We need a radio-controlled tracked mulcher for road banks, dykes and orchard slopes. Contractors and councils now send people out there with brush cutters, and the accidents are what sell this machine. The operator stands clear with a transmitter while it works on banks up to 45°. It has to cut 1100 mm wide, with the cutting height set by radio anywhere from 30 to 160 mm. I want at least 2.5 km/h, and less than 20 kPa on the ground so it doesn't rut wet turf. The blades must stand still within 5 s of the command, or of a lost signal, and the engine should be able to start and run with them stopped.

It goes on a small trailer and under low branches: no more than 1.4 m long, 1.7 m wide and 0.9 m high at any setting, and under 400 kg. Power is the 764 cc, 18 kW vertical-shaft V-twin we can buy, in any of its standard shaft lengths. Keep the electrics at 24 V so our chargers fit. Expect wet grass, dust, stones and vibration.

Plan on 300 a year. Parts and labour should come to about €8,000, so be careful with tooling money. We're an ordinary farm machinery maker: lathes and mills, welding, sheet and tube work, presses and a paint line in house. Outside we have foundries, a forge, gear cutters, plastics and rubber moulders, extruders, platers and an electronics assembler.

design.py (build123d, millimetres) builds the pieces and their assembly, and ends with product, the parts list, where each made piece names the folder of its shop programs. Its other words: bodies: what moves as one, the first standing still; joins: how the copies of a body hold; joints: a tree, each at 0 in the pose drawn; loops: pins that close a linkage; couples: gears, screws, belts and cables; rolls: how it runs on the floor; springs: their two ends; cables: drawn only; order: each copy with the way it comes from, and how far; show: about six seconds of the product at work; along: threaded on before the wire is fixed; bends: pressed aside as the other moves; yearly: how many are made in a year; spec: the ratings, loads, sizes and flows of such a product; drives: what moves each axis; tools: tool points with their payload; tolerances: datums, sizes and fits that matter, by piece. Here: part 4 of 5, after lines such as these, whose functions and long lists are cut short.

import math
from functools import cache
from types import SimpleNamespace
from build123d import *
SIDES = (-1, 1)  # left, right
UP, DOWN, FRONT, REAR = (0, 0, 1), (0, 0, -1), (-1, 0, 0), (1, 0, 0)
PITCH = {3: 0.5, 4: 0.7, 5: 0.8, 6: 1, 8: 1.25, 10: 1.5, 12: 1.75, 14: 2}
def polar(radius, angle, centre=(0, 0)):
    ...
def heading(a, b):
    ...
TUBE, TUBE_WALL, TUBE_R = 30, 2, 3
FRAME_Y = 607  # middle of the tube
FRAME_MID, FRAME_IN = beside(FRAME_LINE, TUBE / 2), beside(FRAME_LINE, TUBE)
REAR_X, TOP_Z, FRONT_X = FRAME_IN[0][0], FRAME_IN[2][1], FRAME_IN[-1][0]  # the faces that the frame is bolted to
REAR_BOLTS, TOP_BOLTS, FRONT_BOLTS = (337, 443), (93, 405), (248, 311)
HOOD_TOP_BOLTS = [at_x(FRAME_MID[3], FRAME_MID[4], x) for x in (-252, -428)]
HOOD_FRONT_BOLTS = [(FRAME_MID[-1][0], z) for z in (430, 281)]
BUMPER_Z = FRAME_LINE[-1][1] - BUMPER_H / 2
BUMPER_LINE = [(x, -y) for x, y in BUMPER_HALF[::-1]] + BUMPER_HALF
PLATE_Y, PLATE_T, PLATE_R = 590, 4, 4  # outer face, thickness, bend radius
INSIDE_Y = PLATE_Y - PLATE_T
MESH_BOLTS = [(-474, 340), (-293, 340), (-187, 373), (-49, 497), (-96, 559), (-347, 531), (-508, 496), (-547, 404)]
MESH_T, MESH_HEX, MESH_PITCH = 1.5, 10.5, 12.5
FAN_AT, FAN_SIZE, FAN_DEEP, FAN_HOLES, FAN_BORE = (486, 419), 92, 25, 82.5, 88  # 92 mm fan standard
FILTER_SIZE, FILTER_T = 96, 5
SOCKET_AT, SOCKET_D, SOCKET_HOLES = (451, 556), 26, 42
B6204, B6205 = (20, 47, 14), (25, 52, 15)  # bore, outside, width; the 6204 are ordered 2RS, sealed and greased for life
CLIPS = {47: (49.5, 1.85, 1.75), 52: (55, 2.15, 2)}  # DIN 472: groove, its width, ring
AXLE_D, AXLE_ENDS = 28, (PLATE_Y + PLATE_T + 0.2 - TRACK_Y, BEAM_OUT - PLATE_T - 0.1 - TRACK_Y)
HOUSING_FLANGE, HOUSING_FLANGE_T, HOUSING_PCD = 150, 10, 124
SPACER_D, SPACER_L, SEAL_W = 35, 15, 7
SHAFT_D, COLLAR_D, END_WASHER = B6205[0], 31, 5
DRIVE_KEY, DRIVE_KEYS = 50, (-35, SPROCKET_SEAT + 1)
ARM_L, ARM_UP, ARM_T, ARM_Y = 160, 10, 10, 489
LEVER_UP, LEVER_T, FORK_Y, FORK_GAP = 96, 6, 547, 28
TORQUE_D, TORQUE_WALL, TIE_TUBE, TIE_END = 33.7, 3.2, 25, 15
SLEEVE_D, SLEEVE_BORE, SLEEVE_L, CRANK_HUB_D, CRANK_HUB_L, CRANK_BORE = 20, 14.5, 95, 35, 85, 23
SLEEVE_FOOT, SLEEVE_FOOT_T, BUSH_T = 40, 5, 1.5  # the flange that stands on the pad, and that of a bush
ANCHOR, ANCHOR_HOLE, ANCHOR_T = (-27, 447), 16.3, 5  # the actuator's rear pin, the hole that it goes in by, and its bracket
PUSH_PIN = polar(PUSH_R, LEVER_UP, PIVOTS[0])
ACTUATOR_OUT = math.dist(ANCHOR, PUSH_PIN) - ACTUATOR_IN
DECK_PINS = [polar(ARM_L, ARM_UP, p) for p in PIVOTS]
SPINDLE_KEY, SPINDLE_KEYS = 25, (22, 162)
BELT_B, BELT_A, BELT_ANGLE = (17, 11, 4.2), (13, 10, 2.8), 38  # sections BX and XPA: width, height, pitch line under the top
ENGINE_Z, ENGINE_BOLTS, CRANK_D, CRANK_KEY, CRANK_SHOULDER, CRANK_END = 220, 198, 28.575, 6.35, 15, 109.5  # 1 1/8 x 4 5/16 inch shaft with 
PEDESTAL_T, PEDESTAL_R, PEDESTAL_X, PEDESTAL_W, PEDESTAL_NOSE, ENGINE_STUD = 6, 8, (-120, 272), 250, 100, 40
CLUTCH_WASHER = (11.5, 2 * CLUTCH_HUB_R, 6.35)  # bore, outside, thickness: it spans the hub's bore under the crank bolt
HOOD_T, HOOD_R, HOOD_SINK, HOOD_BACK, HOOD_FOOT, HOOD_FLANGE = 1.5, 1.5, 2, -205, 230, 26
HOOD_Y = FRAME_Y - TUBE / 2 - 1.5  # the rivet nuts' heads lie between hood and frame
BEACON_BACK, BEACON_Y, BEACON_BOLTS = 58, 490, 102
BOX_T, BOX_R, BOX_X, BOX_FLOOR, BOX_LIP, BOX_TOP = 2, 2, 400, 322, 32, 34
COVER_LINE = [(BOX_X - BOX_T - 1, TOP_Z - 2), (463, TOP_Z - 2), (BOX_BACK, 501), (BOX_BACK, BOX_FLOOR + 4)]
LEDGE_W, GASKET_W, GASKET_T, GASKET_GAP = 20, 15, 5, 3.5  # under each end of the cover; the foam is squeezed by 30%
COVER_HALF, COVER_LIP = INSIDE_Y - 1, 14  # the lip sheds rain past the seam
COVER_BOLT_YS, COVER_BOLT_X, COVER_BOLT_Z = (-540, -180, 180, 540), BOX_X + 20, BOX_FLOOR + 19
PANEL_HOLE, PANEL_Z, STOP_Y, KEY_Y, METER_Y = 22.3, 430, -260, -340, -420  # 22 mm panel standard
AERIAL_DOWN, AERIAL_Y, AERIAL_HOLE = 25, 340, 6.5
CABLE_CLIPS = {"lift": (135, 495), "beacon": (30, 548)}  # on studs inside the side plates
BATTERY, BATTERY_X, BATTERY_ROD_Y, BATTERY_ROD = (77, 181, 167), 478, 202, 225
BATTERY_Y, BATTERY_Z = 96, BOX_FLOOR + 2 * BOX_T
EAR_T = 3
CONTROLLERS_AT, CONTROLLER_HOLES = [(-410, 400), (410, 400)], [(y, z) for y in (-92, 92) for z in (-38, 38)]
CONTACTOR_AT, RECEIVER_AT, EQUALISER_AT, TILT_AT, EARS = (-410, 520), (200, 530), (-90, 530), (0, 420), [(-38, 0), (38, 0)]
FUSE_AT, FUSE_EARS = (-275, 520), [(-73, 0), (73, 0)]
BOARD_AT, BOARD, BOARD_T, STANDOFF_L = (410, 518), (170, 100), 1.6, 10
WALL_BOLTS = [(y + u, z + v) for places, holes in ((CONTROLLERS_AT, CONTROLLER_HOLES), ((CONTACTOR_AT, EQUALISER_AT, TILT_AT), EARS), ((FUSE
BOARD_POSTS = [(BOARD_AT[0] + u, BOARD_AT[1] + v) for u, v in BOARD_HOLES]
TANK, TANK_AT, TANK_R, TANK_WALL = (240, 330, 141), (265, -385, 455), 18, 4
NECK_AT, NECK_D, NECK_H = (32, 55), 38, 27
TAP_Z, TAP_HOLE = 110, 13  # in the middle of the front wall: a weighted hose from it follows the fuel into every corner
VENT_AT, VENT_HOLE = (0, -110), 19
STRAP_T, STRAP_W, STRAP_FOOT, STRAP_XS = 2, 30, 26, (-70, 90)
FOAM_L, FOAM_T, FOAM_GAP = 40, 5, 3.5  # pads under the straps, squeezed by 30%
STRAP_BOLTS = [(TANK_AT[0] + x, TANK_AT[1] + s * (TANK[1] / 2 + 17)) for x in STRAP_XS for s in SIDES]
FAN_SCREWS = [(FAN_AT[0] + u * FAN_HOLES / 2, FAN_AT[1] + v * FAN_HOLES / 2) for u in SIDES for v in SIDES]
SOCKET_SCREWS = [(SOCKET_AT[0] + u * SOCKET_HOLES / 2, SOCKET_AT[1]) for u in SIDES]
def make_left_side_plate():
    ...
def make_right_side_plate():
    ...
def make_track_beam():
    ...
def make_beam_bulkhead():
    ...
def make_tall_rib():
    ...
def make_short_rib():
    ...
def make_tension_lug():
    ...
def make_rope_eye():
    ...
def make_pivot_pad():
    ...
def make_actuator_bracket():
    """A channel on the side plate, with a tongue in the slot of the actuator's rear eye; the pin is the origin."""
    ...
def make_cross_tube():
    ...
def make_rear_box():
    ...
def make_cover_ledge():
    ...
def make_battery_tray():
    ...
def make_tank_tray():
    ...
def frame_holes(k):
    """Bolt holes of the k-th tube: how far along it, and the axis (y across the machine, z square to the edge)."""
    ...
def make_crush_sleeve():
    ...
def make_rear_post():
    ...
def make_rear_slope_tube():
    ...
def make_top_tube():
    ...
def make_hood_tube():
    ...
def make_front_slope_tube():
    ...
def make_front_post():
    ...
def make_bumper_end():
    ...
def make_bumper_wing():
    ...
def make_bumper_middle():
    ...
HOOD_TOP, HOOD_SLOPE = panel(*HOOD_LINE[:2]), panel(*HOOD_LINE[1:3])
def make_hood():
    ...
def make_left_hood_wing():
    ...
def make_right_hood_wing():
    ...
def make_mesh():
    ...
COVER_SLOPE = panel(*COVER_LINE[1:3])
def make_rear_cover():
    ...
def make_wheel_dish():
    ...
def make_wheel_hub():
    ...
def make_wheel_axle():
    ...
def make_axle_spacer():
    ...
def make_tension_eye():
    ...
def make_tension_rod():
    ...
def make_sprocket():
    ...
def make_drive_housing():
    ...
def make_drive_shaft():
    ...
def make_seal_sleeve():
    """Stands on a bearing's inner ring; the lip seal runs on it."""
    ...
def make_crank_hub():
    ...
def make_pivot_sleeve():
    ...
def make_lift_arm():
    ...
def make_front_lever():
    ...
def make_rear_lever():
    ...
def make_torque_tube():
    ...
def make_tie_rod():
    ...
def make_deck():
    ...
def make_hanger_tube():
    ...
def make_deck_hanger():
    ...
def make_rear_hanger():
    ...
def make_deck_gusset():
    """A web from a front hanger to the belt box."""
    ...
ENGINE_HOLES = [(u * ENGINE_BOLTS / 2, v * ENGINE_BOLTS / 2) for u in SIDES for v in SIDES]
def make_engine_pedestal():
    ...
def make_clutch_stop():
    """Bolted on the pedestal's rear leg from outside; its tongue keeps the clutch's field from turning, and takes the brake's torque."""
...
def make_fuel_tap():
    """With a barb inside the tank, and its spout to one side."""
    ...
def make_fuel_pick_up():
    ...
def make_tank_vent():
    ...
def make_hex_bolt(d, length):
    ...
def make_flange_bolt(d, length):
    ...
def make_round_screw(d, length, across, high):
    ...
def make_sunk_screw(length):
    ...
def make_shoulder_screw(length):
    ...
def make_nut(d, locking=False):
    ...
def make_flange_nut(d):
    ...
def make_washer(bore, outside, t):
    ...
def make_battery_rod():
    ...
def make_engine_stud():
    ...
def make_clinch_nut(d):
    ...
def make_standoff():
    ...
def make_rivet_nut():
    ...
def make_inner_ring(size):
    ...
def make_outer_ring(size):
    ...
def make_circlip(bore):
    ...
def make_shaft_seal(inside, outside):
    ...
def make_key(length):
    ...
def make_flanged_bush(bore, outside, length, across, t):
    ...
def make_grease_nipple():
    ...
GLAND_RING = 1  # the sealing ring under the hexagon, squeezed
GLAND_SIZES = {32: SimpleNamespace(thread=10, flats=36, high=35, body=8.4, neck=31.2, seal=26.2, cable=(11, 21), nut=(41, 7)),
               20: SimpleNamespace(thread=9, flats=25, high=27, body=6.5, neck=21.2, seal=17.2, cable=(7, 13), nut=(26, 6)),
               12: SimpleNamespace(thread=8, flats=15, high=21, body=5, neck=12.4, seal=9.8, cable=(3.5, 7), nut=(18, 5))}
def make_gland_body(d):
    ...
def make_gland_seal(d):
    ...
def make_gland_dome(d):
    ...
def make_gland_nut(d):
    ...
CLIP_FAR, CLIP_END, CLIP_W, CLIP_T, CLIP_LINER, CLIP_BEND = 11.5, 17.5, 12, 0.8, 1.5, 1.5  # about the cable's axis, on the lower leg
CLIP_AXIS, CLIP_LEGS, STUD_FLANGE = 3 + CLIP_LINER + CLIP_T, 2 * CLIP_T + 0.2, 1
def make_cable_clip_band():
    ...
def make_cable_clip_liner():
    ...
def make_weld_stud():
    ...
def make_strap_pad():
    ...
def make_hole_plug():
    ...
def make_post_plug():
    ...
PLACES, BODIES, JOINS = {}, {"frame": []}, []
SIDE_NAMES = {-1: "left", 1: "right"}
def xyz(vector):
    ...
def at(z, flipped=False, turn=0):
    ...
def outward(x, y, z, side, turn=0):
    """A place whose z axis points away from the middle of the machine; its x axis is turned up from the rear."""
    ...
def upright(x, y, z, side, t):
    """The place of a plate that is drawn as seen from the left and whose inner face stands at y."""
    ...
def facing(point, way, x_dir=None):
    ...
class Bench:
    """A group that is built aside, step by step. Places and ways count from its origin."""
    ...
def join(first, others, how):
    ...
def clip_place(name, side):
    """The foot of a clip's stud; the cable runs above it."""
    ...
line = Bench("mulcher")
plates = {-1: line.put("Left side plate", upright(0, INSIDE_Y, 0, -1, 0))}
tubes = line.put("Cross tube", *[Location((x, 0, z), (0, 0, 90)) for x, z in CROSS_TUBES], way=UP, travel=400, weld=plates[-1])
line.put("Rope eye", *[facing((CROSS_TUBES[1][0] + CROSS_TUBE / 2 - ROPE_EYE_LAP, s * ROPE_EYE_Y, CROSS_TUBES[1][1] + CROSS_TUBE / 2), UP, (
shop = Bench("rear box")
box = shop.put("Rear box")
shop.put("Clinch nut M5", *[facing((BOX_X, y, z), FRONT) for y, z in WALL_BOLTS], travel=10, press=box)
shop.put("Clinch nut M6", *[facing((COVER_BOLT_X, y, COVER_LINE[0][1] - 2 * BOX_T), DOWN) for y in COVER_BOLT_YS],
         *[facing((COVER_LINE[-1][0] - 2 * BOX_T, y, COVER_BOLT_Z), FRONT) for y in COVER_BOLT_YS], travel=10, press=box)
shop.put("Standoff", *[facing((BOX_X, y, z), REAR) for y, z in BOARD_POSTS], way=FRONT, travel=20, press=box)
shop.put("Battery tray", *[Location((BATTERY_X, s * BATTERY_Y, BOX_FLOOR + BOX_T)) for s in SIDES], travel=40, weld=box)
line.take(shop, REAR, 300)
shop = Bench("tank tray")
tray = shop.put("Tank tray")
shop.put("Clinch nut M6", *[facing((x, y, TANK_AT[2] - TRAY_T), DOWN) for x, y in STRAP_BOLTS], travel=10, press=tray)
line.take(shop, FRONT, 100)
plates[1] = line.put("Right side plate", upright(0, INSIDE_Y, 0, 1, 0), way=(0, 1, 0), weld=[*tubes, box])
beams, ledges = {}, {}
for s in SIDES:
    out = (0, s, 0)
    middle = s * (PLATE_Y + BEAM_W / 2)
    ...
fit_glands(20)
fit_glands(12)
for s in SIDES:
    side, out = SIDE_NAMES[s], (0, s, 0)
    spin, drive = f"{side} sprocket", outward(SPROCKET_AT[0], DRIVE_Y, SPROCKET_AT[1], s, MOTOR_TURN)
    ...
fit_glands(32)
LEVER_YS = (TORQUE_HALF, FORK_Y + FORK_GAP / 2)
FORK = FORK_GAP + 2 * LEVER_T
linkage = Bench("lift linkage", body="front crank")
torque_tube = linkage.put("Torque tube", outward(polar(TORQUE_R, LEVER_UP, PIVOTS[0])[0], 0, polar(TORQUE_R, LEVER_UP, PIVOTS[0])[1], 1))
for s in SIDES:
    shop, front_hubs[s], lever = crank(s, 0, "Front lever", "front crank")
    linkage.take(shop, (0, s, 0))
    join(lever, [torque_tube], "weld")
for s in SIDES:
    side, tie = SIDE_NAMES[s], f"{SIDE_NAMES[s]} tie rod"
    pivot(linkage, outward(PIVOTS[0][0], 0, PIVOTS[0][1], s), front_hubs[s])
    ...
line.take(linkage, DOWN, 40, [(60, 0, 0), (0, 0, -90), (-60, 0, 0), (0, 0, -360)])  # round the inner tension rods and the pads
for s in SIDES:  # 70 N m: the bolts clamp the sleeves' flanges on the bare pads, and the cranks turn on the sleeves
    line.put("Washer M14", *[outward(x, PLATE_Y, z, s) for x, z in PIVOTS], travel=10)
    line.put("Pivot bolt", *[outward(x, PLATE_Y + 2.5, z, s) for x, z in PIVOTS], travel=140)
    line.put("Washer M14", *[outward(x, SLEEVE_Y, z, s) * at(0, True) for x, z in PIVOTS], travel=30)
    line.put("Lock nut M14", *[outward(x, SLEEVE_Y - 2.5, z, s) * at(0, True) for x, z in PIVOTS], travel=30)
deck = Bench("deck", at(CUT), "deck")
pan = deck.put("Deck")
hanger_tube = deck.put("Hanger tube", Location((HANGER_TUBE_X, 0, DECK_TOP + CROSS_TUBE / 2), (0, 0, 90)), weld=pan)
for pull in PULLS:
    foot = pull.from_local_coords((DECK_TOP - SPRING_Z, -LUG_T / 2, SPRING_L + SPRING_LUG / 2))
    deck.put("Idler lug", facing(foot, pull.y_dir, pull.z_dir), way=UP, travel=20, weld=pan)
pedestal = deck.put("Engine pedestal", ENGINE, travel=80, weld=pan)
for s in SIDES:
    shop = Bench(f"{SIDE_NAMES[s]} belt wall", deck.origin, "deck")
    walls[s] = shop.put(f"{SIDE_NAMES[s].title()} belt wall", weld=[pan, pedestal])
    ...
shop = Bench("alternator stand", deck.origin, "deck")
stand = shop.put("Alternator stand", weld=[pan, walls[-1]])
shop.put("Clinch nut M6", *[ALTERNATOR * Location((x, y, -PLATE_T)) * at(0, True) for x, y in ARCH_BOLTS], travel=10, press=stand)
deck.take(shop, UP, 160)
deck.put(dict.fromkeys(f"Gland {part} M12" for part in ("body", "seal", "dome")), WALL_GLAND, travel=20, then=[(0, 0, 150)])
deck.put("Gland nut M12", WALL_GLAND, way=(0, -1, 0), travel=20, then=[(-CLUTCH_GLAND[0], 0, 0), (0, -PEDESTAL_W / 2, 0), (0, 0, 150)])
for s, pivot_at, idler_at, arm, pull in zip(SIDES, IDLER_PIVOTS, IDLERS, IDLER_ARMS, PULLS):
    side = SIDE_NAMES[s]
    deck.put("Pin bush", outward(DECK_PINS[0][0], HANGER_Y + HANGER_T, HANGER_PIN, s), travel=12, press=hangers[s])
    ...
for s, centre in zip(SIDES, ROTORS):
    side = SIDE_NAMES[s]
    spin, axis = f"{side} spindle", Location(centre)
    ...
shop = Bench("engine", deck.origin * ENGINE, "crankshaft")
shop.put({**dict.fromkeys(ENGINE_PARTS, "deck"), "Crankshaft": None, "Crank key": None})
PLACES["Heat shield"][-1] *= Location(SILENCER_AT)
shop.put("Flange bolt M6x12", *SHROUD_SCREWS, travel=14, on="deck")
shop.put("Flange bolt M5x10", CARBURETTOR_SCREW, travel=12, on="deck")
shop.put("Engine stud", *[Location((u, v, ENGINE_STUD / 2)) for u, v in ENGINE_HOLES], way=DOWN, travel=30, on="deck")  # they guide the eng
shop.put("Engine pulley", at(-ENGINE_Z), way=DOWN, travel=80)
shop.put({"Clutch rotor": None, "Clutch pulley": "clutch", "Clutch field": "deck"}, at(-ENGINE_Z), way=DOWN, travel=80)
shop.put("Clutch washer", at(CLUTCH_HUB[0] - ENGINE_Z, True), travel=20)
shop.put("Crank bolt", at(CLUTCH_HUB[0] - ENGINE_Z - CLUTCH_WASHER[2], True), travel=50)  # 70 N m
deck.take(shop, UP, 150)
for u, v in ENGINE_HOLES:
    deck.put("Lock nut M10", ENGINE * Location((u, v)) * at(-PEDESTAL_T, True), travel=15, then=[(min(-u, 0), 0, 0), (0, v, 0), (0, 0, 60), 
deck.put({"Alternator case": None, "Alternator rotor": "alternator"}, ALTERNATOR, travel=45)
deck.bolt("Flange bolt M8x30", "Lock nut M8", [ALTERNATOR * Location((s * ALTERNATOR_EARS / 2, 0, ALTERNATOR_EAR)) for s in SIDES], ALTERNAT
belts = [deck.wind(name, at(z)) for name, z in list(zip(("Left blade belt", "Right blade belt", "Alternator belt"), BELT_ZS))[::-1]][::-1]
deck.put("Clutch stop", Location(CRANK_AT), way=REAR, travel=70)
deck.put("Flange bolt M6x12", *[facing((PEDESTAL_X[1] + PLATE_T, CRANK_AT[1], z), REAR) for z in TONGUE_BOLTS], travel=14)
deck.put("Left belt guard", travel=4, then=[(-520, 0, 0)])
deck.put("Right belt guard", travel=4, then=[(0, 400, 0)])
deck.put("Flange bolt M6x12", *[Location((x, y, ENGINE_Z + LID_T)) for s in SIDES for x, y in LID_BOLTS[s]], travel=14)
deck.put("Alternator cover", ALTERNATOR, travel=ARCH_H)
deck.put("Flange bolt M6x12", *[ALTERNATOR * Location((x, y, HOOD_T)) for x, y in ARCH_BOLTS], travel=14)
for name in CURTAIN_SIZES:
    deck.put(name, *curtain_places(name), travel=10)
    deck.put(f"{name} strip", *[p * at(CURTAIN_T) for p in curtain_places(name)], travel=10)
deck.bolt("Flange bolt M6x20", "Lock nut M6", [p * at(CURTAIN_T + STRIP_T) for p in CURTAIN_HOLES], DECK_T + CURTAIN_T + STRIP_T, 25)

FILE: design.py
line.take(deck, DOWN, 750)
ACTUATOR_WAY = polar(1, heading(ANCHOR, PUSH_PIN))
ACTUATOR_AXIS = (ACTUATOR_WAY[0], 0, ACTUATOR_WAY[1])
for s in SIDES:
    side = SIDE_NAMES[s]
    for name in CABLE_CLIPS:
        line.put({"Cable clip band": None, "Cable clip liner": None}, clip_place(name, s) * Location((-CLIP_FAR, 0, STUD_FLANGE)), travel=12)
    line.put("Lock nut M5", *[clip_place(name, s) * at(STUD_FLANGE + CLIP_LEGS) for name in CABLE_CLIPS], travel=12)
    line.put("Mesh", upright(0, INSIDE_Y - MESH_T, 0, s, MESH_T), way=UP, travel=300)
    line.bolt("Mesh screw", "Flange nut M5", [outward(x, PLATE_Y, z, s) for x, z in MESH_BOLTS], PLATE_T + MESH_T, 20)
    for (x, z), arm in zip(DECK_PINS, ("front crank", f"{side} rear crank")):
        line.put("Shoulder screw 10x12", outward(x, ARM_Y, z, s) * at(0, True), travel=27, then=[(0, 0, -60), (150, 0, 0)] if x > 0 else [(0, 0, 60), (200, 0, 0)], on=arm)
    place = facing((ANCHOR[0], s * FORK_Y, ANCHOR[1]), ACTUATOR_AXIS, (-ACTUATOR_WAY[1], 0, ACTUATOR_WAY[0]))
    line.put({"Actuator housing": None, "Actuator motor": None, "Actuator rod": f"{side} actuator rod"}, place, way=UP, travel=160, on=f"{side} actuator")
    PLACES["Actuator rod"][-1] *= at(ACTUATOR_OUT)
    pin = outward(ANCHOR[0], FORK_Y - 15, ANCHOR[1], s)
    line.put("Shoulder screw 10x30", pin, travel=70)
    line.put("Washer M8", pin * at(0, True), travel=16)
    line.put("Lock nut M8", pin * at(-1.6, True), travel=16)
    line.put("Hole plug", outward(ANCHOR[0], PLATE_Y, ANCHOR[1], s), travel=12, snap=plates[s])
    pin = outward(PUSH_PIN[0], LEVER_YS[0] + FORK, PUSH_PIN[1], s)
    line.put("Lock nut M8", pin, way=UP, travel=200, on="front crank")
    line.put("Shoulder screw 10x40", pin * at(0, True), on="front crank")

# ---- Tank and electrics
shop = Bench("tank", Location(TANK_AT))
tank = shop.put("Fuel tank")
TAP, PICK_UP_AT = facing((-TANK[0] / 2, 0, TAP_Z), FRONT, (0, 1, 0)), facing((*NECK_AT, TANK_WALL + PICK_UP[0] / 2), (0, -1, 0))
shop.put("Fuel pick-up", PICK_UP_AT, way=UP, travel=TANK[2], rests=tank)  # its hose is drawn out through the tap's hole and pushed on the barb
shop.put("Filler neck", Location((*NECK_AT, TANK[2])), travel=10, weld=tank)  # spin-welded
shop.put("Fuel tap", TAP, travel=25, press=tank)
shop.put("Tank vent", Location((*VENT_AT, TANK[2])), travel=35, press=tank)
shop.put({"Fuel cap": None, "Fuel cap top": None}, Location((*NECK_AT, TANK[2] + NECK_H)), travel=25)
line.take(shop, UP, 200)
for k, x in enumerate(STRAP_XS, 1):
    shop = Bench(f"tank strap {k}", Location((TANK_AT[0] + x, *TANK_AT[1:])))
    strap = shop.put("Tank strap")
    shop.put("Strap pad", *[Location((0, s * (TANK[1] / 2 - TANK_R - FOAM_L / 2), TANK[2] + FOAM_GAP)) for s in SIDES], way=DOWN, travel=10, glue=strap)
    line.take(shop, UP, 200)
line.put("Flange bolt M6x12", *[Location((x, y, TANK_AT[2] + STRAP_T)) for x, y in STRAP_BOLTS], travel=20)


def on_wall(place, out=BOX_T):
    return facing((BOX_X + out, *place), REAR, (0, 1, 0))


for name, places in (("Motor controller", CONTROLLERS_AT), ("Contactor", [CONTACTOR_AT]), ("Fuse box", [FUSE_AT]), ("Receiver", [RECEIVER_AT]), ("Equaliser", [EQUALISER_AT]), ("Tilt sensor", [TILT_AT])):
    line.put(name, *[on_wall(p) for p in places], travel=200)
line.put("Flange bolt M5x10", *[on_wall(p, BOX_T + EAR_T) for p in WALL_BOLTS], travel=15)
line.put("Control board", on_wall(BOARD_AT, STANDOFF_L), travel=200)
line.put("Board screw", *[on_wall(p, STANDOFF_L + BOARD_T) for p in BOARD_POSTS], travel=12)
FAN = outward(FAN_AT[0], INSIDE_Y, FAN_AT[1], -1) * at(-FAN_DEEP)
line.put({"Fan frame": None, "Fan rotor": "fan"}, FAN, way=(0, 1, 0), travel=40)
line.put("Fan filter", outward(FAN_AT[0], PLATE_Y, FAN_AT[1], -1), travel=10)
for x, z in FAN_SCREWS:  # the nuts slide in between the fan's flanges
    screw = outward(x, PLATE_Y + FILTER_T, z, -1)
    line.put("Lock nut M4", screw * at(-FILTER_T - PLATE_T - FAN_FLANGE, True), way=(math.copysign(1, x - FAN_AT[0]), 0, 0), travel=16, then=[(0, 40, 0), (200, 0, 0)])
    line.put("Pan screw M4x20", screw)
line.put("Charging socket", outward(SOCKET_AT[0], PLATE_Y, SOCKET_AT[1], -1), travel=40)
line.bolt("Pan screw M4x16", "Lock nut M4", [outward(x, PLATE_Y + EAR_T, z, -1) for x, z in SOCKET_SCREWS], EAR_T + PLATE_T, 20, [(0, 40, 0), (150, 0, 0)])
RODS, BAR_SEAT = [Location((BATTERY_X, s * BATTERY_ROD_Y, 0)) for s in SIDES], BATTERY_Z + BATTERY[2]
line.put("Battery rod", *[p * at(BOX_FLOOR - 12 + BATTERY_ROD) for p in RODS], travel=20)
line.put("Nut M8", *[p * at(BOX_FLOOR + BOX_T) for p in RODS], travel=220)
line.put("Lock nut M8", *[p * at(BOX_FLOOR, True) for p in RODS], travel=16)
BATTERIES = [Location((BATTERY_X, s * BATTERY_Y, BATTERY_Z)) for s in SIDES]
line.put("Battery", *BATTERIES, travel=280)
line.put("Battery bar", Location((BATTERY_X, 0, BAR_SEAT + TIE_TUBE / 2), (0, 0, 90)), travel=100)
line.put("Lock nut M8", *[p * at(BAR_SEAT + TIE_TUBE) for p in RODS], travel=25)
for s in SIDES:
    line.put("Cover gasket", Location((0, s * (INSIDE_Y - LEDGE_W / 2), 0)), way=(1, 0, 1), travel=20, glue=ledges[s])
shop = Bench("rear cover")
shop.put("Rear cover")
STOP, KEY, METER = [facing((COVER_LINE[-1][0], y, PANEL_Z), REAR, (0, 1, 0)) for y in (STOP_Y, KEY_Y, METER_Y)]
AERIAL = COVER_SLOPE.location * Location((AERIAL_DOWN, AERIAL_Y))
for name, unit, place in (("Stop", {"Stop body": None, "Stop head": "stop button"}, STOP), ("Key switch", {"Key switch body": None, "Key switch lock": "key"}, KEY), ("Voltmeter", "Voltmeter", METER)):
    body = shop.put(unit, place)[0]
    shop.put("Switch nut", place * at(-BOX_T, True))
    if name != "Voltmeter":
        shop.put(f"{name} contacts", place, way=FRONT, travel=20, press=body)
shop.put("Aerial", AERIAL, travel=20)
shop.put("Lock nut M6", AERIAL * at(-BOX_T, True), travel=16)
line.take(shop, UP, COVER_LIP + 2, [(200, 0, 0)])
line.put("Flange bolt M6x12", *[Location((COVER_BOLT_X, y, COVER_LINE[0][1])) for y in COVER_BOLT_YS], *[facing((COVER_LINE[-1][0], y, COVER_BOLT_Z), REAR) for y in COVER_BOLT_YS], travel=20)

# ---- Guard frame and hood
FRAME_TUBES = ["Rear post", "Rear slope tube", "Top tube", "Hood tube", "Front slope tube", "Front post"]
shop = Bench("guard frame")
BUMPER_RUNS = [facing((*a, BUMPER_Z), (*polar(1, heading(a, b) + 90), 0), (*polar(1, heading(a, b)), 0)) for a, b in zip(BUMPER_LINE, BUMPER_LINE[1:4])]
middle = shop.put("Bumper middle", BUMPER_RUNS[2])
for s in SIDES:
    over = at(BUMPER_Z, s > 0) * at(-BUMPER_Z)
    last = shop.put("Bumper wing", over * BUMPER_RUNS[1], way=UP, weld=middle)
    last = shop.put("Bumper end", over * BUMPER_RUNS[0], way=UP, weld=last)
    for k, (name, a, b) in list(enumerate(zip(FRAME_TUBES, FRAME_MID, FRAME_MID[1:])))[::-1]:
        (u, v), place = polar(1, heading(a, b)), (a[0], s * FRAME_Y, a[1])
        run = facing(place, (-v, 0, u), (u, 0, v))
        last = shop.put(name, run, way=(0, s, 0), weld=last)
        if holes := frame_holes(k):
            shop.put("Crush sleeve", *[run * Location((far, 0, 0), (90 * (axis == "y"), 0, 0)) for far, axis in holes], travel=35, weld=last)
for n, s in enumerate(SIDES, 1):
    shop.put("Post plug", facing((FRAME_MID[0][0], s * FRAME_Y, FRAME_MID[0][1]), DOWN, REAR), travel=20, press=f"Rear post-{n}")
line.take(shop, UP, 450)
for s in SIDES:
    y = s * FRAME_Y
    line.bolt("Frame bolt", "Lock nut M8", [facing((FRONT_X - TUBE, y, z), FRONT) for z in FRONT_BOLTS] + [facing((REAR_X + TUBE, y, z), REAR) for z in REAR_BOLTS]
              + [Location((x, y, TOP_Z + TUBE)) for x in TOP_BOLTS], TUBE + PLATE_T, run=24)
shop = Bench("hood")
hood = shop.put("Hood")
BEACONS = [HOOD_TOP.location * Location((BEACON_BACK, s * BEACON_Y)) for s in SIDES]
wings = [shop.put(f"{SIDE_NAMES[s].title()} hood wing", way=(0, s, 0), travel=100, weld=hood) for s in SIDES]
for s, wing, beacon in zip(SIDES, wings, BEACONS):
    for sheet, places in ((hood, HOOD_TOP_BOLTS), (wing, HOOD_FRONT_BOLTS)):
        shop.put("Rivet nut", *[outward(x, HOOD_Y, z, s) for x, z in places], travel=20, crimp=sheet)
    base, *parts = shop.put({"Beacon base": None, "Beacon lens": None, "Beacon cage": None}, beacon, travel=20)
    join(base, parts, "press")
    shop.bolt("Mesh screw", "Flange nut M5", [beacon * Location((0, u * BEACON_BOLTS / 2, EAR_T)) for u in SIDES], EAR_T + HOOD_T, 20)
line.take(shop, UP, 500)
line.put("Flange bolt M8x50", *[outward(x, FRAME_Y + TUBE / 2, z, s) for s in SIDES for x, z in HOOD_TOP_BOLTS + HOOD_FRONT_BOLTS])


if __name__ == "__main__":
    assembly = Compound(children=[
        *[place * make_left_side_plate() for place in PLACES["Left side plate"]],  # Left side plate
        *[place * make_cross_tube() for place in PLACES["Cross tube"]],  # Cross tube
        *[place * make_rope_eye() for place in PLACES["Rope eye"]],  # Rope eye
        *[place * make_rear_box() for place in PLACES["Rear box"]],  # Rear box
        *[place * make_clinch_nut(5) for place in PLACES["Clinch nut M5"]],  # Clinch nut M5
        *[place * make_clinch_nut(6) for place in PLACES["Clinch nut M6"]],  # Clinch nut M6
        *[place * make_standoff() for place in PLACES["Standoff"]],  # Standoff
        *[place * make_battery_tray() for place in PLACES["Battery tray"]],  # Battery tray
        *[place * make_tank_tray() for place in PLACES["Tank tray"]],  # Tank tray
        *[place * make_right_side_plate() for place in PLACES["Right side plate"]],  # Right side plate
        *[place * make_track_beam() for place in PLACES["Track beam"]],  # Track beam
        *[place * make_beam_bulkhead() for place in PLACES["Beam bulkhead"]],  # Beam bulkhead
        *[place * make_tall_rib() for place in PLACES["Tall rib"]],  # Tall rib
        *[place * make_short_rib() for place in PLACES["Short rib"]],  # Short rib
        *[place * make_tension_lug() for place in PLACES["Tension lug"]],  # Tension lug
        *[place * make_cover_ledge() for place in PLACES["Cover ledge"]],  # Cover ledge
        *[place * make_pivot_pad() for place in PLACES["Pivot pad"]],  # Pivot pad
        *[place * make_actuator_bracket() for place in PLACES["Actuator bracket"]],  # Actuator bracket
        *[place * make_weld_stud() for place in PLACES["Weld stud"]],  # Weld stud
        *[place * make_gland_body(20) for place in PLACES["Gland body M20"]],  # Gland body M20
        *[place * make_gland_seal(20) for place in PLACES["Gland seal M20"]],  # Gland seal M20
        *[place * make_gland_dome(20) for place in PLACES["Gland dome M20"]],  # Gland dome M20
        *[place * make_gland_nut(20) for place in PLACES["Gland nut M20"]],  # Gland nut M20
        *[place * make_gland_body(12) for place in PLACES["Gland body M12"]],  # Gland body M12
        *[place * make_gland_seal(12) for place in PLACES["Gland seal M12"]],  # Gland seal M12
        *[place * make_gland_dome(12) for place in PLACES["Gland dome M12"]],  # Gland dome M12
        *[place * make_gland_nut(12) for place in PLACES["Gland nut M12"]],  # Gland nut M12
        *[place * make_drive_shaft() for place in PLACES["Drive shaft"]],  # Drive shaft
        *[place * make_inner_ring(B6205) for place in PLACES["Bearing 6205 inner ring"]],  # Bearing 6205 inner ring
        *[place * make_outer_ring(B6205) for place in PLACES["Bearing 6205 outer ring"]],  # Bearing 6205 outer ring
        *[place * make_drive_housing() for place in PLACES["Drive housing"]],  # Drive housing
        *[place * make_circlip(52) for place in PLACES["Circlip 52"]],  # Circlip 52
        *[place * make_shaft_seal(SPACER_D, B6205[1]) for place in PLACES["Shaft seal"]],  # Shaft seal
        *[place * make_shaft_seal(SPACER_D, B6205[1]) for place in PLACES["Purge seal"]],  # Purge seal
        *[place * make_seal_sleeve() for place in PLACES["Seal sleeve"]],  # Seal sleeve
        *[place * make_key(50) for place in PLACES["Key 50"]],  # Key 50
        *[place * make_gearbox_case() for place in PLACES["Gearbox case"]],  # Gearbox case
        *[place * make_gearbox_output() for place in PLACES["Gearbox output"]],  # Gearbox output
        *[place * make_motor_stator() for place in PLACES["Motor stator"]],  # Motor stator
        *[place * make_motor_rotor() for place in PLACES["Motor rotor"]],  # Motor rotor
        *[place * make_motor_brake() for place in PLACES["Motor brake"]],  # Motor brake
        *[place * make_flange_bolt(8, 30) for place in PLACES["Drive bolt"]],  # Drive bolt
        *[place * make_sprocket() for place in PLACES["Sprocket"]],  # Sprocket
        *[place * make_washer(13, 35, END_WASHER) for place in PLACES["Sprocket washer"]],  # Sprocket washer
        *[place * make_nut(12, True) for place in PLACES["Lock nut M12"]],  # Lock nut M12
        *[place * make_wheel_axle() for place in PLACES["Wheel axle"]],  # Wheel axle
        *[place * make_axle_spacer() for place in PLACES["Axle spacer"]],  # Axle spacer
        *[place * make_shaft_seal(AXLE_D, B6204[1]) for place in PLACES["Wheel seal"]],  # Wheel seal
        *[place * make_inner_ring(B6204) for place in PLACES["Bearing 6204 inner ring"]],  # Bearing 6204 inner ring
        *[place * make_outer_ring(B6204) for place in PLACES["Bearing 6204 outer ring"]],  # Bearing 6204 outer ring
        *[place * make_wheel_hub() for place in PLACES["Wheel hub"]],  # Wheel hub
        *[place * make_wheel_dish() for place in PLACES["Wheel dish"]],  # Wheel dish
        *[place * make_circlip(47) for place in PLACES["Circlip 47"]],  # Circlip 47
        *[place * make_tension_eye() for place in PLACES["Tension eye"]],  # Tension eye
        *[place * make_tension_rod() for place in PLACES["Tension rod"]],  # Tension rod
        *[place * make_nut(10) for place in PLACES["Nut M10"]],  # Nut M10
        *[place * make_flange_bolt(12, 25) for place in PLACES["Flange bolt M12x25"]],  # Flange bolt M12x25
        *[place * make_track() for place in PLACES["Track"]],  # Track
        *[place * make_gland_body(32) for place in PLACES["Gland body M32"]],  # Gland body M32
        *[place * make_gland_seal(32) for place in PLACES["Gland seal M32"]],  # Gland seal M32
        *[place * make_gland_dome(32) for place in PLACES["Gland dome M32"]],  # Gland dome M32
        *[place * make_gland_nut(32) for place in PLACES["Gland nut M32"]],  # Gland nut M32
        *[place * make_torque_tube() for place in PLACES["Torque tube"]],  # Torque tube
        *[place * make_crank_hub() for place in PLACES["Crank hub"]],  # Crank hub
        *[place * make_front_lever() for place in PLACES["Front lever"]],  # Front lever
        *[place * make_lift_arm() for place in PLACES["Lift arm"]],  # Lift arm
        *[place * make_flanged_bush(SLEEVE_D, CRANK_BORE, 21.5, 30, BUSH_T) for place in PLACES["Pivot bush"]],  # Pivot bush
        *[place * make_pivot_sleeve() for place in PLACES["Pivot sleeve"]],  # Pivot sleeve
        *[place * make_tie_rod() for place in PLACES["Tie rod"]],  # Tie rod
        *[place * make_flanged_bush(10, 12, 7, 18, 1) for place in PLACES["Pin bush"]],  # Pin bush
        *[place * make_shoulder_screw(40) for place in PLACES["Shoulder screw 10x40"]],  # Shoulder screw 10x40
        *[place * make_nut(8, True) for place in PLACES["Lock nut M8"]],  # Lock nut M8
        *[place * make_rear_lever() for place in PLACES["Rear lever"]],  # Rear lever
        *[place * make_washer(15, 28, 2.5) for place in PLACES["Washer M14"]],  # Washer M14
        *[place * make_hex_bolt(14, 130) for place in PLACES["Pivot bolt"]],  # Pivot bolt
        *[place * make_nut(14, True) for place in PLACES["Lock nut M14"]],  # Lock nut M14
        *[place * make_deck() for place in PLACES["Deck"]],  # Deck
        *[place * make_hanger_tube() for place in PLACES["Hanger tube"]],  # Hanger tube
        *[place * make_deck_hanger() for place in PLACES["Deck hanger"]],  # Deck hanger
        *[place * make_rear_hanger() for place in PLACES["Rear hanger"]],  # Rear hanger
        *[place * make_deck_gusset() for place in PLACES["Deck gusset"]],  # Deck gusset
        *[place * make_left_belt_wall() for place in PLACES["Left belt wall"]],  # Left belt wall
        *[place * make_right_belt_wall() for place in PLACES["Right belt wall"]],  # Right belt wall
        *[place * make_engine_pedestal() for place in PLACES["Engine pedestal"]],  # Engine pedestal
        *[place * make_alternator_stand() for place in PLACES["Alternator stand"]],  # Alternator stand
        *[place * make_idler_lug() for place in PLACES["Idler lug"]],  # Idler lug
        *[place * make_spindle() for place in PLACES["Spindle"]],  # Spindle
        *[place * make_spindle_housing() for place in PLACES["Spindle housing"]],  # Spindle housing
        *[place * make_key(25) for place in PLACES["Key 25"]],  # Key 25
        *[place * make_grease_nipple() for place in PLACES["Grease nipple"]],  # Grease nipple
        *[place * make_flange_bolt(8, 25) for place in PLACES["Flange bolt M8x25"]],  # Flange bolt M8x25
        *[place * make_spindle_pulley() for place in PLACES["Spindle pulley"]],  # Spindle pulley
        *[place * make_washer(13, 35, END_WASHER) for place in PLACES["Heavy washer M12"]],  # Heavy washer M12
        *[place * make_idler_post() for place in PLACES["Idler post"]],  # Idler post
        *[place * make_idler_hub() for place in PLACES["Idler hub"]],  # Idler hub
        *[place * make_idler_arm() for place in PLACES["Idler arm"]],  # Idler arm
        *[place * make_idler_axle() for place in PLACES["Idler axle"]],  # Idler axle
        *[place * make_idler_spring() for place in PLACES["Idler spring"]],  # Idler spring
        *[place * make_idler() for place in PLACES["Idler"]],  # Idler
        *[place * make_flange_bolt(12, 80) for place in PLACES["Flange bolt M12x80"]],  # Flange bolt M12x80
        *[place * make_blade_bar() for place in PLACES["Blade bar"]],  # Blade bar
        *[place * make_blade_hub() for place in PLACES["Blade hub"]],  # Blade hub
        *[place * make_blade() for place in PLACES["Blade"]],  # Blade
        *[place * make_blade_bush() for place in PLACES["Blade bush"]],  # Blade bush
        *[place * make_sunk_screw(35) for place in PLACES["Blade bolt"]],  # Blade bolt
        *[place * make_washer(13, 24, 2.5) for place in PLACES["Washer M12"]],  # Washer M12
        *[place * make_blade_cap() for place in PLACES["Blade cap"]],  # Blade cap
        *[place * make_sunk_screw(30) for place in PLACES["Cap screw"]],  # Cap screw
        *[place * make_left_belt_guard() for place in PLACES["Left belt guard"]],  # Left belt guard
        *[place * make_right_belt_guard() for place in PLACES["Right belt guard"]],  # Right belt guard
        *[place * make_flange_bolt(6, 12) for place in PLACES["Flange bolt M6x12"]],  # Flange bolt M6x12
        *[place * make_engine_block() for place in PLACES["Engine block"]],  # Engine block
        *[place * make_engine_shroud() for place in PLACES["Engine shroud"]],  # Engine shroud
        *[place * make_fan_guard() for place in PLACES["Fan guard"]],  # Fan guard
        *[place * make_air_cleaner() for place in PLACES["Air cleaner"]],  # Air cleaner
        *[place * make_carburettor() for place in PLACES["Carburettor"]],  # Carburettor
        *[place * make_throttle_plate() for place in PLACES["Throttle plate"]],  # Throttle plate
        *[place * make_oil_filler() for place in PLACES["Oil filler"]],  # Oil filler
        *[place * make_dipstick_cap() for place in PLACES["Dipstick cap"]],  # Dipstick cap
        *[place * make_starter() for place in PLACES["Starter"]],  # Starter
        *[place * make_oil_filter() for place in PLACES["Oil filter"]],  # Oil filter
        *[place * make_silencer() for place in PLACES["Silencer"]],  # Silencer
        *[place * make_heat_shield() for place in PLACES["Heat shield"]],  # Heat shield
        *[place * make_crankshaft() for place in PLACES["Crankshaft"]],  # Crankshaft
        *[place * make_crank_key() for place in PLACES["Crank key"]],  # Crank key
        *[place * make_engine_pulley() for place in PLACES["Engine pulley"]],  # Engine pulley
        *[place * make_clutch_rotor() for place in PLACES["Clutch rotor"]],  # Clutch rotor
        *[place * make_clutch_pulley() for place in PLACES["Clutch pulley"]],  # Clutch pulley

        *[place * make_clutch_field() for place in PLACES["Clutch field"]],  # Clutch field
        *[place * make_washer(*CLUTCH_WASHER) for place in PLACES["Clutch washer"]],  # Clutch washer
        *[place * make_clutch_stop() for place in PLACES["Clutch stop"]],  # Clutch stop
        *[place * make_flange_bolt(CRANK_BOLT_D, 32) for place in PLACES["Crank bolt"]],  # Crank bolt
        *[place * make_engine_stud() for place in PLACES["Engine stud"]],  # Engine stud
        *[place * make_nut(10, True) for place in PLACES["Lock nut M10"]],  # Lock nut M10
        *[place * make_alternator_case() for place in PLACES["Alternator case"]],  # Alternator case
        *[place * make_alternator_rotor() for place in PLACES["Alternator rotor"]],  # Alternator rotor
        *[place * make_flange_bolt(8, 30) for place in PLACES["Flange bolt M8x30"]],  # Flange bolt M8x30
        *[place * make_blade_belt(0) for place in PLACES["Left blade belt"]],  # Left blade belt
        *[place * make_blade_belt(1) for place in PLACES["Right blade belt"]],  # Right blade belt
        *[place * make_alternator_belt() for place in PLACES["Alternator belt"]],  # Alternator belt
        *[place * make_alternator_cover() for place in PLACES["Alternator cover"]],  # Alternator cover
        *[place * make_curtain() for place in PLACES["Curtain"]],  # Curtain
        *[place * make_curtain_strip() for place in PLACES["Curtain strip"]],  # Curtain strip
        *[place * make_long_curtain() for place in PLACES["Long curtain"]],  # Long curtain
        *[place * make_long_curtain_strip() for place in PLACES["Long curtain strip"]],  # Long curtain strip
        *[place * make_flange_bolt(6, 20) for place in PLACES["Flange bolt M6x20"]],  # Flange bolt M6x20
        *[place * make_nut(6, True) for place in PLACES["Lock nut M6"]],  # Lock nut M6
        *[place * make_cable_clip_band() for place in PLACES["Cable clip band"]],  # Cable clip band
        *[place * make_cable_clip_liner() for place in PLACES["Cable clip liner"]],  # Cable clip liner
        *[place * make_nut(5, True) for place in PLACES["Lock nut M5"]],  # Lock nut M5
        *[place * make_mesh() for place in PLACES["Mesh"]],  # Mesh
        *[place * make_round_screw(5, 12, 9.5, 2.75) for place in PLACES["Mesh screw"]],  # Mesh screw
        *[place * make_flange_nut(5) for place in PLACES["Flange nut M5"]],  # Flange nut M5
        *[place * make_shoulder_screw(12) for place in PLACES["Shoulder screw 10x12"]],  # Shoulder screw 10x12
        *[place * make_actuator_housing() for place in PLACES["Actuator housing"]],  # Actuator housing
        *[place * make_actuator_motor() for place in PLACES["Actuator motor"]],  # Actuator motor
        *[place * make_actuator_rod() for place in PLACES["Actuator rod"]],  # Actuator rod
        *[place * make_shoulder_screw(30) for place in PLACES["Shoulder screw 10x30"]],  # Shoulder screw 10x30
        *[place * make_washer(8.4, 16, 1.6) for place in PLACES["Washer M8"]],  # Washer M8
        *[place * make_hole_plug() for place in PLACES["Hole plug"]],  # Hole plug
        *[place * make_fuel_tank() for place in PLACES["Fuel tank"]],  # Fuel tank
        *[place * make_filler_neck() for place in PLACES["Filler neck"]],  # Filler neck
        *[place * make_fuel_tap() for place in PLACES["Fuel tap"]],  # Fuel tap
        *[place * make_fuel_pick_up() for place in PLACES["Fuel pick-up"]],  # Fuel pick-up
        *[place * make_tank_vent() for place in PLACES["Tank vent"]],  # Tank vent
        *[place * make_fuel_cap() for place in PLACES["Fuel cap"]],  # Fuel cap
        *[place * make_fuel_cap_top() for place in PLACES["Fuel cap top"]],  # Fuel cap top
        *[place * make_tank_strap() for place in PLACES["Tank strap"]],  # Tank strap
        *[place * make_strap_pad() for place in PLACES["Strap pad"]],  # Strap pad
        *[place * make_motor_controller() for place in PLACES["Motor controller"]],  # Motor controller
        *[place * make_contactor() for place in PLACES["Contactor"]],  # Contactor
        *[place * make_fuse_box() for place in PLACES["Fuse box"]],  # Fuse box
        *[place * make_receiver() for place in PLACES["Receiver"]],  # Receiver
        *[place * make_equaliser() for place in PLACES["Equaliser"]],  # Equaliser
        *[place * make_tilt_sensor() for place in PLACES["Tilt sensor"]],  # Tilt sensor
        *[place * make_flange_bolt(5, 10) for place in PLACES["Flange bolt M5x10"]],  # Flange bolt M5x10
        *[place * make_control_board() for place in PLACES["Control board"]],  # Control board
        *[place * make_round_screw(3, 6, 5.6, 2.4) for place in PLACES["Board screw"]],  # Board screw
        *[place * make_fan_frame() for place in PLACES["Fan frame"]],  # Fan frame
        *[place * make_fan_rotor() for place in PLACES["Fan rotor"]],  # Fan rotor
        *[place * make_fan_filter() for place in PLACES["Fan filter"]],  # Fan filter
        *[place * make_nut(4, True) for place in PLACES["Lock nut M4"]],  # Lock nut M4
        *[place * make_round_screw(4, 20, 8, 3.1) for place in PLACES["Pan screw M4x20"]],  # Pan screw M4x20
        *[place * make_charging_socket() for place in PLACES["Charging socket"]],  # Charging socket
        *[place * make_round_screw(4, 16, 8, 3.1) for place in PLACES["Pan screw M4x16"]],  # Pan screw M4x16
        *[place * make_battery_rod() for place in PLACES["Battery rod"]],  # Battery rod
        *[place * make_nut(8) for place in PLACES["Nut M8"]],  # Nut M8
        *[place * make_battery() for place in PLACES["Battery"]],  # Battery
        *[place * make_battery_bar() for place in PLACES["Battery bar"]],  # Battery bar
        *[place * make_cover_gasket() for place in PLACES["Cover gasket"]],  # Cover gasket
        *[place * make_rear_cover() for place in PLACES["Rear cover"]],  # Rear cover
        *[place * make_stop_body() for place in PLACES["Stop body"]],  # Stop body
        *[place * make_stop_head() for place in PLACES["Stop head"]],  # Stop head
        *[place * make_switch_nut() for place in PLACES["Switch nut"]],  # Switch nut
        *[place * make_switch_contacts(2) for place in PLACES["Stop contacts"]],  # Stop contacts
        *[place * make_key_switch_body() for place in PLACES["Key switch body"]],  # Key switch body
        *[place * make_key_switch_lock() for place in PLACES["Key switch lock"]],  # Key switch lock
        *[place * make_switch_contacts(2) for place in PLACES["Key switch contacts"]],  # Key switch contacts
        *[place * make_voltmeter() for place in PLACES["Voltmeter"]],  # Voltmeter
        *[place * make_aerial() for place in PLACES["Aerial"]],  # Aerial
        *[place * make_bumper_middle() for place in PLACES["Bumper middle"]],  # Bumper middle
        *[place * make_bumper_wing() for place in PLACES["Bumper wing"]],  # Bumper wing
        *[place * make_bumper_end() for place in PLACES["Bumper end"]],  # Bumper end
        *[place * make_front_post() for place in PLACES["Front post"]],  # Front post
        *[place * make_crush_sleeve() for place in PLACES["Crush sleeve"]],  # Crush sleeve
        *[place * make_front_slope_tube() for place in PLACES["Front slope tube"]],  # Front slope tube
        *[place * make_hood_tube() for place in PLACES["Hood tube"]],  # Hood tube
        *[place * make_top_tube() for place in PLACES["Top tube"]],  # Top tube
        *[place * make_rear_slope_tube() for place in PLACES["Rear slope tube"]],  # Rear slope tube
        *[place * make_rear_post() for place in PLACES["Rear post"]],  # Rear post
        *[place * make_post_plug() for place in PLACES["Post plug"]],  # Post plug
        *[place * make_hex_bolt(8, 55) for place in PLACES["Frame bolt"]],  # Frame bolt
        *[place * make_hood() for place in PLACES["Hood"]],  # Hood
        *[place * make_left_hood_wing() for place in PLACES["Left hood wing"]],  # Left hood wing
        *[place * make_right_hood_wing() for place in PLACES["Right hood wing"]],  # Right hood wing
        *[place * make_rivet_nut() for place in PLACES["Rivet nut"]],  # Rivet nut
        *[place * make_beacon_base() for place in PLACES["Beacon base"]],  # Beacon base
        *[place * make_beacon_lens() for place in PLACES["Beacon lens"]],  # Beacon lens
        *[place * make_beacon_cage() for place in PLACES["Beacon cage"]],  # Beacon cage
        *[place * make_flange_bolt(8, 50) for place in PLACES["Flange bolt M8x50"]],  # Flange bolt M8x50
    ])

# ======== Product

YELLOW, BLACK, ZINC, STEEL = "#f2b000 paint", "#15171b paint", "zinc steel", "mild steel S235"
MADE = [(STEEL, YELLOW, ["Left side plate", "Right side plate", "Track beam", "Beam bulkhead", "Tall rib", "Short rib", "Tension lug", "Pivot pad", "Actuator bracket", "Cross tube", "Rope eye", "Tank tray"]),
        ("steel DC01", YELLOW, ["Rear box", "Cover ledge", "Battery tray", "Rear cover", "Hood", "Left hood wing", "Right hood wing"]),
        (STEEL, BLACK, [*FRAME_TUBES, "Crush sleeve", "Bumper end", "Bumper wing", "Bumper middle", "Crank hub", "Lift arm", "Front lever", "Rear lever", "Torque tube", "Tie rod", "Deck", "Hanger tube",
                        "Deck hanger", "Rear hanger", "Deck gusset", "Left belt wall", "Right belt wall", "Engine pedestal", "Alternator stand", "Idler lug", "Idler hub", "Idler arm", "Blade bar", "Blade hub",
                        "Curtain strip", "Long curtain strip", "Battery bar"]),
        ("steel DC01", BLACK, ["Mesh", "Left belt guard", "Right belt guard", "Alternator cover", "Tank strap"]),
        (STEEL, ZINC, ["Wheel hub", "Wheel dish", "Tension eye", "Tension rod", "Idler post", "Idler axle", "Clutch stop"]), ("alloy steel 42CrMo4", ZINC, ["Pivot sleeve"]), ("spring steel", "blackened spring steel", ["Idler spring"]),
        ("steel C45", "blackened steel", ["Wheel axle", "Axle spacer", "Drive shaft", "Spindle", "Seal sleeve", "Blade bush", "Blade cap"]),
        ("ductile iron", BLACK, ["Sprocket"]), ("cast iron", BLACK, ["Drive housing", "Spindle housing"]), ("wear steel 450 HB", "blackened steel", ["Blade"]),
        ("aluminium 6061-T6", "dark grey anodised aluminium", ["Spindle pulley", "Engine pulley", "Idler"]),
        ("rubber", "black rubber", ["Curtain", "Long curtain"]), ("HDPE", "black plastic", ["Fuel tank"]), ("FR4", "green plastic", ["Control board"])]


def thread(d, start, end, male=True, pitch=None):
    point = lambda p: [0, 0, p] if isinstance(p, (int, float)) else xyz(p)
    return {"male": male, "d": d, "pitch": pitch or PITCH[d], "from": point(start), "to": point(end)}


def bought(name, material, finish, grams=None, *threads, **more):
    return {"bought": name, "material": material, "finish": finish, **({"grams": grams} if grams else {}), **({"threads": list(threads)} if threads else {}), **more}


def flange_bolt(d, length, finish=ZINC):
    """Those that take no lock nut come with a locking patch, of nylon on the M5 that hold plastic cases. Board screws, cap screws and deck pins get a drop of threadlocker."""
    takes_nut = finish == ZINC and (d, length) in ((6, 20), (8, 25), (8, 30), (12, 80))
    words = ("zinc plated" if finish == ZINC else "black zinc") + ", DIN 6921" + ("" if takes_nut else ", with nylon patch" if d == 5 else ", with threadlocker patch")
    return bought(f"hex flange bolt M{d} x {length}, class 8.8, {words}", "steel, class 8.8", finish, None, thread(d, min(-2 * PITCH[d], 2 * d + 6 - length if length > 40 else 0), -length))


def cable_gland(d, body, seal, dome, nut):
    g = GLAND_SIZES[d]
    name = f"cable gland M{d} x 1.5, cable {g.cable[0]} to {g.cable[1]} mm, nylon, IP68"
    return {f"Gland body M{d}": bought(name, "pa6", "black plastic", body, thread(d, GLAND_RING, GLAND_RING - g.thread, pitch=1.5)), f"Gland seal M{d}": bought(name, "rubber", "black rubber", seal),
            f"Gland dome M{d}": bought(name, "pa6", "black plastic", dome), f"Gland nut M{d}": bought(name, "pa6", "black plastic", nut, thread(d, -BOX_T, -BOX_T - g.nut[1], False, 1.5))}


def belt(section, size, length):
    return bought(f"cogged V-belt {section}, {size[0]} x {size[1]}, {length}, aramid cord", "rubber", "black rubber", flexible=True)


V_TWIN = "petrol engine, four-stroke V-twin motor 764 cc, 18 kW at 3600 rpm, vertical shaft 28.575 x 109.5, 12 V electric start with inline fuse, pulse fuel pump, with shielded silencer and spark arrester"
GEARMOTOR = "brushless motor 24 V 1200 W 3000 rpm with Hall sensors, thermistor, 8 N m spring brake with hand release and helical gearbox 40:1, hollow shaft 25"
CLUTCH = "electromagnetic PTO clutch 24 V 58 W, 170 N m, with spring-applied blade brake 10 N m, bore 28.575, pulley 125 with two B grooves, sealed two-pin socket"
ACTUATOR = "electric linear actuator 24 V, 6000 N, 5 mm/s, stroke 150, with position sensor"
DYNAMO, LAMP, BLOWER = "permanent-magnet alternator 28 V 110 A with regulator and SPA pulley", "LED beacon 24 V 3 W, amber, with wire guard and plug", "axial fan 92 x 92 x 25, 24 V, 87 m3/h"
STOP_BUTTON, KEY_SWITCH, FILLER_CAP = "mushroom emergency stop switch, 22 mm, IP65, 1 NO + 1 NC", "key switch, 22 mm, IP65, off, on and spring-return reset, 2 NO", f"sealed fuel cap {NECK_D} x 3"
P_CLIP = "P-clip 6 mm, band 12 wide, rubber-lined steel, M5"
BARREL_THREAD = thread(BARREL, -0.5, -BARREL_L, pitch=1.5)
BOUGHT = {
    "Track": bought("rubber track 150 x 60 x 38 with steel cords and cores", "rubber", "#2b2c31 rubber", 13000, flexible=True),  # it bends along its length and does not stretch
    "Left blade belt": belt("BX53", BELT_B, "inside length 1346"), "Right blade belt": belt("BX42", BELT_B, "inside length 1067"), "Alternator belt": belt("XPA", BELT_A, "pitch length 1030"),
    "Engine block": bought(V_TWIN, "aluminium", "aluminium", 33200, *[thread(10, (*p, 0), (*p, 30), False) for p in ENGINE_HOLES]),
    "Crankshaft": bought(V_TWIN, "steel", "steel", 990, thread(CRANK_BOLT_D, -CRANK_END, 34 - CRANK_END, False, 1.27)), "Crank key": bought(V_TWIN, "steel", "steel", 25), "Heat shield": bought(V_TWIN, "steel", ZINC, 400),
    "Engine shroud": bought(V_TWIN, "PP-GF30", "#3a3c42 plastic", 1400, *[thread(6, p.position, (p * at(-14)).position, False) for p in SHROUD_SCREWS]),
    "Fan guard": bought(V_TWIN, "PP-GF30", "#b5283c plastic", 180), "Air cleaner": bought(V_TWIN, "PP-GF30", "#3a3c42 plastic", 800),
    "Carburettor": bought(V_TWIN, "aluminium", BLACK, 1100, thread(5, CARBURETTOR_SCREW.position, (CARBURETTOR_SCREW * at(-12)).position, False)),
    "Throttle plate": bought(V_TWIN, "steel", ZINC, 150), "Oil filler": bought(V_TWIN, "PA6", "black plastic", 90),
    "Dipstick cap": bought(V_TWIN, "PA6", "#f5c518 plastic", 50), "Starter": bought(V_TWIN, "steel", BLACK, 2600), "Oil filter": bought(V_TWIN, "steel", BLACK, 250), "Silencer": bought(V_TWIN, "steel", BLACK, 3400),
    "Clutch rotor": bought(CLUTCH, "steel", ZINC, 1200), "Clutch pulley": bought(CLUTCH, "steel", ZINC, 2100), "Clutch field": bought(CLUTCH, "steel and copper", ZINC, 1900),
    "Alternator case": bought(DYNAMO, "aluminium", "aluminium", 4300), "Alternator rotor": bought(DYNAMO, "steel", ZINC, 900),
    "Gearbox case": bought(GEARMOTOR, "aluminium", BLACK, 2800, *[thread(8, (*polar(HOUSING_PCD / 2, 60 * k), 0), (*polar(HOUSING_PCD / 2, 60 * k), -20), False) for k in range(6)]),
    "Gearbox output": bought(GEARMOTOR, "steel", "steel", 1700), "Motor stator": bought(GEARMOTOR, "aluminium and copper", BLACK, 4200),
    "Motor rotor": bought(GEARMOTOR, "steel", "steel", 1800), "Motor brake": bought(GEARMOTOR, "steel", BLACK, 1200),
    "Actuator housing": bought(ACTUATOR, "aluminium and zinc", "aluminium", 891), "Actuator motor": bought(ACTUATOR, "steel", BLACK, 525), "Actuator rod": bought(ACTUATOR, "stainless steel", "chrome", 564),
    "Beacon base": bought(LAMP, "ABS", "grey plastic", 70), "Beacon lens": bought(LAMP, "PC", "#ff8c00 plastic", 60), "Beacon cage": bought(LAMP, "steel", BLACK, 35),
    "Fan frame": bought(BLOWER, "pbt, glass-filled", "black plastic", 50), "Fan rotor": bought(BLOWER, "pbt, glass-filled", "dark grey plastic", 34),
    "Fan filter": bought("fan grille with dust filter for a 92 mm fan", "ABS", "black plastic", 22), "Charging socket": bought("charging socket 24 V 10 A with flap", "PA6", "black plastic", 25),
    "Stop body": bought(STOP_BUTTON, "pa6", "black plastic", 14, BARREL_THREAD), "Stop head": bought(STOP_BUTTON, "pa6", "red plastic", 14), "Stop contacts": bought(STOP_BUTTON, "pa6", "grey plastic", 28),
    "Key switch body": bought(KEY_SWITCH, "pa6", "black plastic", 12, BARREL_THREAD), "Key switch lock": bought(KEY_SWITCH, "zinc alloy", "chrome", 24), "Key switch contacts": bought(KEY_SWITCH, "pa6", "grey plastic", 20),
    "Voltmeter": bought("round LED voltmeter 22 mm, 6 to 60 V", "pa6", "black plastic", 20, BARREL_THREAD), "Switch nut": bought("ring nut M22 x 1.5", "pa6", "grey plastic", 4, thread(BARREL, 0, 6, False, 1.5)),
    "Aerial": bought("stub aerial 2.4 GHz with M6 stud", "TPU", "#f5c518 plastic", 15, thread(6, 0, -12)),
    "Battery": bought("sealed lead-acid battery 12 V 20 Ah, 181 x 77 x 167", "lead in ABS", "black plastic", 5900),
    "Motor controller": bought("brushless motor controller 24 V, 60 A, 120 A peak, with brake output", "aluminium", "aluminium", 850), "Contactor": bought("contactor 24 V, 200 A continuous, 400 A for a minute", "PA6 and copper", "black plastic", 400),
    "Fuse box": bought("fuse box 32 V with negative bus: 200 A main, 125 A alternator, 15 A control, 15 A charging and 7.5 A equaliser fuse", "PA6 and copper", "black plastic", 260),
    "Receiver": bought("radio receiver 2.4 GHz, 8 channels, 24 V, with stop relay and 0.5 s time-out, and its transmitter with stop switch", "ABS", "black plastic", 180),
    "Tilt sensor": bought("tilt sensor 24 V, two axes", "aluminium", "aluminium", 90),
    "Equaliser": bought("battery equaliser for two 12 V batteries in series, 5 A, with inline fuse in its midpoint lead", "aluminium", "aluminium", 130),
    "Fuel cap": bought(FILLER_CAP, "PA6", "black plastic", 35, thread(NECK_D, -CAP_GRIP, 0, False, 3)), "Fuel cap top": bought(FILLER_CAP, "steel", "chrome", 25),
    "Filler neck": bought(f"spin-weld filler neck, HDPE, thread {NECK_D} x 3", "HDPE", "black plastic", 18, thread(NECK_D, NECK_H, NECK_H - CAP_GRIP - 3, pitch=3)),
    "Fuel tap": bought("fuel tap with NBR sealing bush for a 13 mm hole", "zinc and NBR", ZINC, 45),
    "Fuel pick-up": bought("weighted felt fuel pick-up 18 x 28 with 280 mm of soft fuel hose", "brass and felt", "brass", 45),
    "Tank vent": bought("roll-over tank vent valve with vacuum and pressure relief, with NBR grommet for a 19 mm hole", "acetal and NBR", "black plastic", 15),
    "Cover gasket": bought(f"self-adhesive EPDM foam strip {GASKET_W} x {GASKET_T}, cut from the roll", "foam", "black foam", 3),
    **{f"Bearing {size} {part} ring": {"bought": f"BEARING {size}"} for size in (6204, 6205) for part in ("inner", "outer")},
    **{f"Circlip {d}": bought(f"bore circlip DIN 472 {d} x {t}, groove {groove} x {width}", "spring steel", "blackened spring steel") for d, (groove, width, t) in CLIPS.items()},
    **{f"Key {length}": bought(f"parallel key DIN6885 A 8 x 7 x {length}, steel C45", "steel C45", "steel") for length in (SPINDLE_KEY, DRIVE_KEY)},
    "Shaft seal": bought("rotary shaft seal 35 x 52 x 7, type AS, nbr", "rubber", "black rubber", 18), "Wheel seal": bought("rotary shaft seal 28 x 47 x 7, type AS, nbr", "rubber", "black rubber", 16),
    "Purge seal": bought("rotary shaft seal 35 x 52 x 7, type A, nbr", "rubber", "black rubber", 18),
    "Pivot bush": bought("flanged plain bush 20 x 23 x 21.5, flange 30, plastic", "filled pa6 with solid lubricant", "dark grey plastic", 4),
    "Pin bush": bought("flanged plain bush 10 x 12 x 7, flange 18, plastic", "filled pa6 with solid lubricant", "dark grey plastic", 0.6),
    "Grease nipple": bought("grease nipple M6, DIN 71412 A, straight", ZINC, ZINC, 3, thread(6, 0, -5.5)),
    **cable_gland(32, 16.7, 5, 10.1, 5.5), **cable_gland(20, 6.5, 2.1, 4.2, 2), **cable_gland(12, 2, 0.6, 1.3, 1),
    "Cable clip band": bought(P_CLIP, ZINC, ZINC, 4.4), "Cable clip liner": bought(P_CLIP, "rubber", "black rubber", 0.7, flexible=True),
    "Weld stud": bought("weld stud M5 x 10, ISO 13918 PT, steel 4.8, copper plated", STEEL, "copper plated steel", 1.4, thread(5, 2, 10)),
    "Flange nut M5": bought("serrated flange nut M5, class 8, zinc plated, DIN 6923", "steel, class 8", ZINC, 2.1, thread(5, 0, 5, False)),
    "Strap pad": bought(f"self-adhesive EPDM foam pad {FOAM_L} x {STRAP_W} x {FOAM_T}", "foam", "black foam", 1), "Hole plug": bought("hole plug 16 mm, domed head 20, for a 4 mm panel", "pa66", "black plastic", 1),
    "Post plug": bought("tube end plug or cap, plug for tube 30 x 30 x 1-2.5", "polyethylene", "black plastic", 5),
    "Rivet nut": bought("blind rivet nut M8, flat head, sheet 0.5-3, steel", ZINC, ZINC, 7, thread(8, -8.5, -16.5, False)),
    **{name: flange_bolt(*map(int, name.split("M")[1].split("x"))) for name in PLACES if name.startswith("Flange bolt")}, "Drive bolt": flange_bolt(8, 30, "blackened steel"),
    "Crank bolt": bought("flange bolt 7/16-20 UNF x 1 1/4, grade 8, with threadlocker patch", "steel, grade 8", ZINC, None, thread(CRANK_BOLT_D, -2.5, -32, pitch=1.27)),
    **{f"Shoulder screw 10x{n}": bought(f"shoulder screw 10 x {n}, M8, ISO 7379, 12.9", "alloy steel 12.9", "blackened steel", None, thread(8, -2.8, -13)) for n in (12, 30, 40)},
    "Heavy washer M12": bought("hardened washer DIN 6340 M12, 13 x 35 x 5", ZINC, ZINC), "Nut M10": {"bought": "ISO4032 M10", "finish": "blackened steel"},
    "Clutch washer": bought("hardened thick washer for a 7/16 inch bolt, 11.5 x 40 x 6.35, 40 HRC", ZINC, ZINC),
    "Sprocket washer": bought("hardened washer DIN 6340 M12, 13 x 35 x 5, black", "steel", "blackened steel"),
    **{name: {"bought": code} for name, code in {
        "Pivot bolt": "ISO4017 M14x130", "Blade bolt": "ISO10642 M12x35", "Cap screw": "ISO10642 M12x30", "Frame bolt": "ISO4017 M8x55", "Engine stud": f"ROD M10x{ENGINE_STUD}", "Pan screw M4x20": "ISO7045 M4x20",
        "Pan screw M4x16": "ISO7045 M4x16", "Board screw": "ISO7045 M3x6", "Battery rod": f"ROD M8x{BATTERY_ROD}", "Standoff": f"STANDOFF M3x{STANDOFF_L}", "Clinch nut M5": "CLINCH M5", "Clinch nut M6": "CLINCH M6",
        "Nut M8": "ISO4032 M8", **{f"Washer M{d}": f"ISO7089 M{d}" for d in (8, 12, 14)}, **{f"Lock nut M{d}": f"ISO10511 M{d}" for d in (4, 5, 6, 8, 10, 12, 14)}}.items()},
    "Mesh screw": {"bought": "ISO7380 M5x12", "finish": ZINC},
}
PIECES = {name: {"folder": name.lower().replace(" ", "_"), "material": material, "finish": finish} for material, finish, names in MADE for name in names} | BOUGHT


def hinge(name, on, point, axis, **more):
    return {"name": name, "type": "hinge", "on": on, "moves": name, "at": xyz(point), "axis": xyz(axis), **more}


def slide(name, on, point, axis, travel, **more):
    return {**hinge(name, on, point, axis, range=travel, **more), "type": "slide"}


def across(place, y):
    return place[0], y, place[1]


LEFT = (0, -1, 0)  # about this axis a wheel rolls forward and a lift arm rises
ARM_RANGE = [-40, 20]
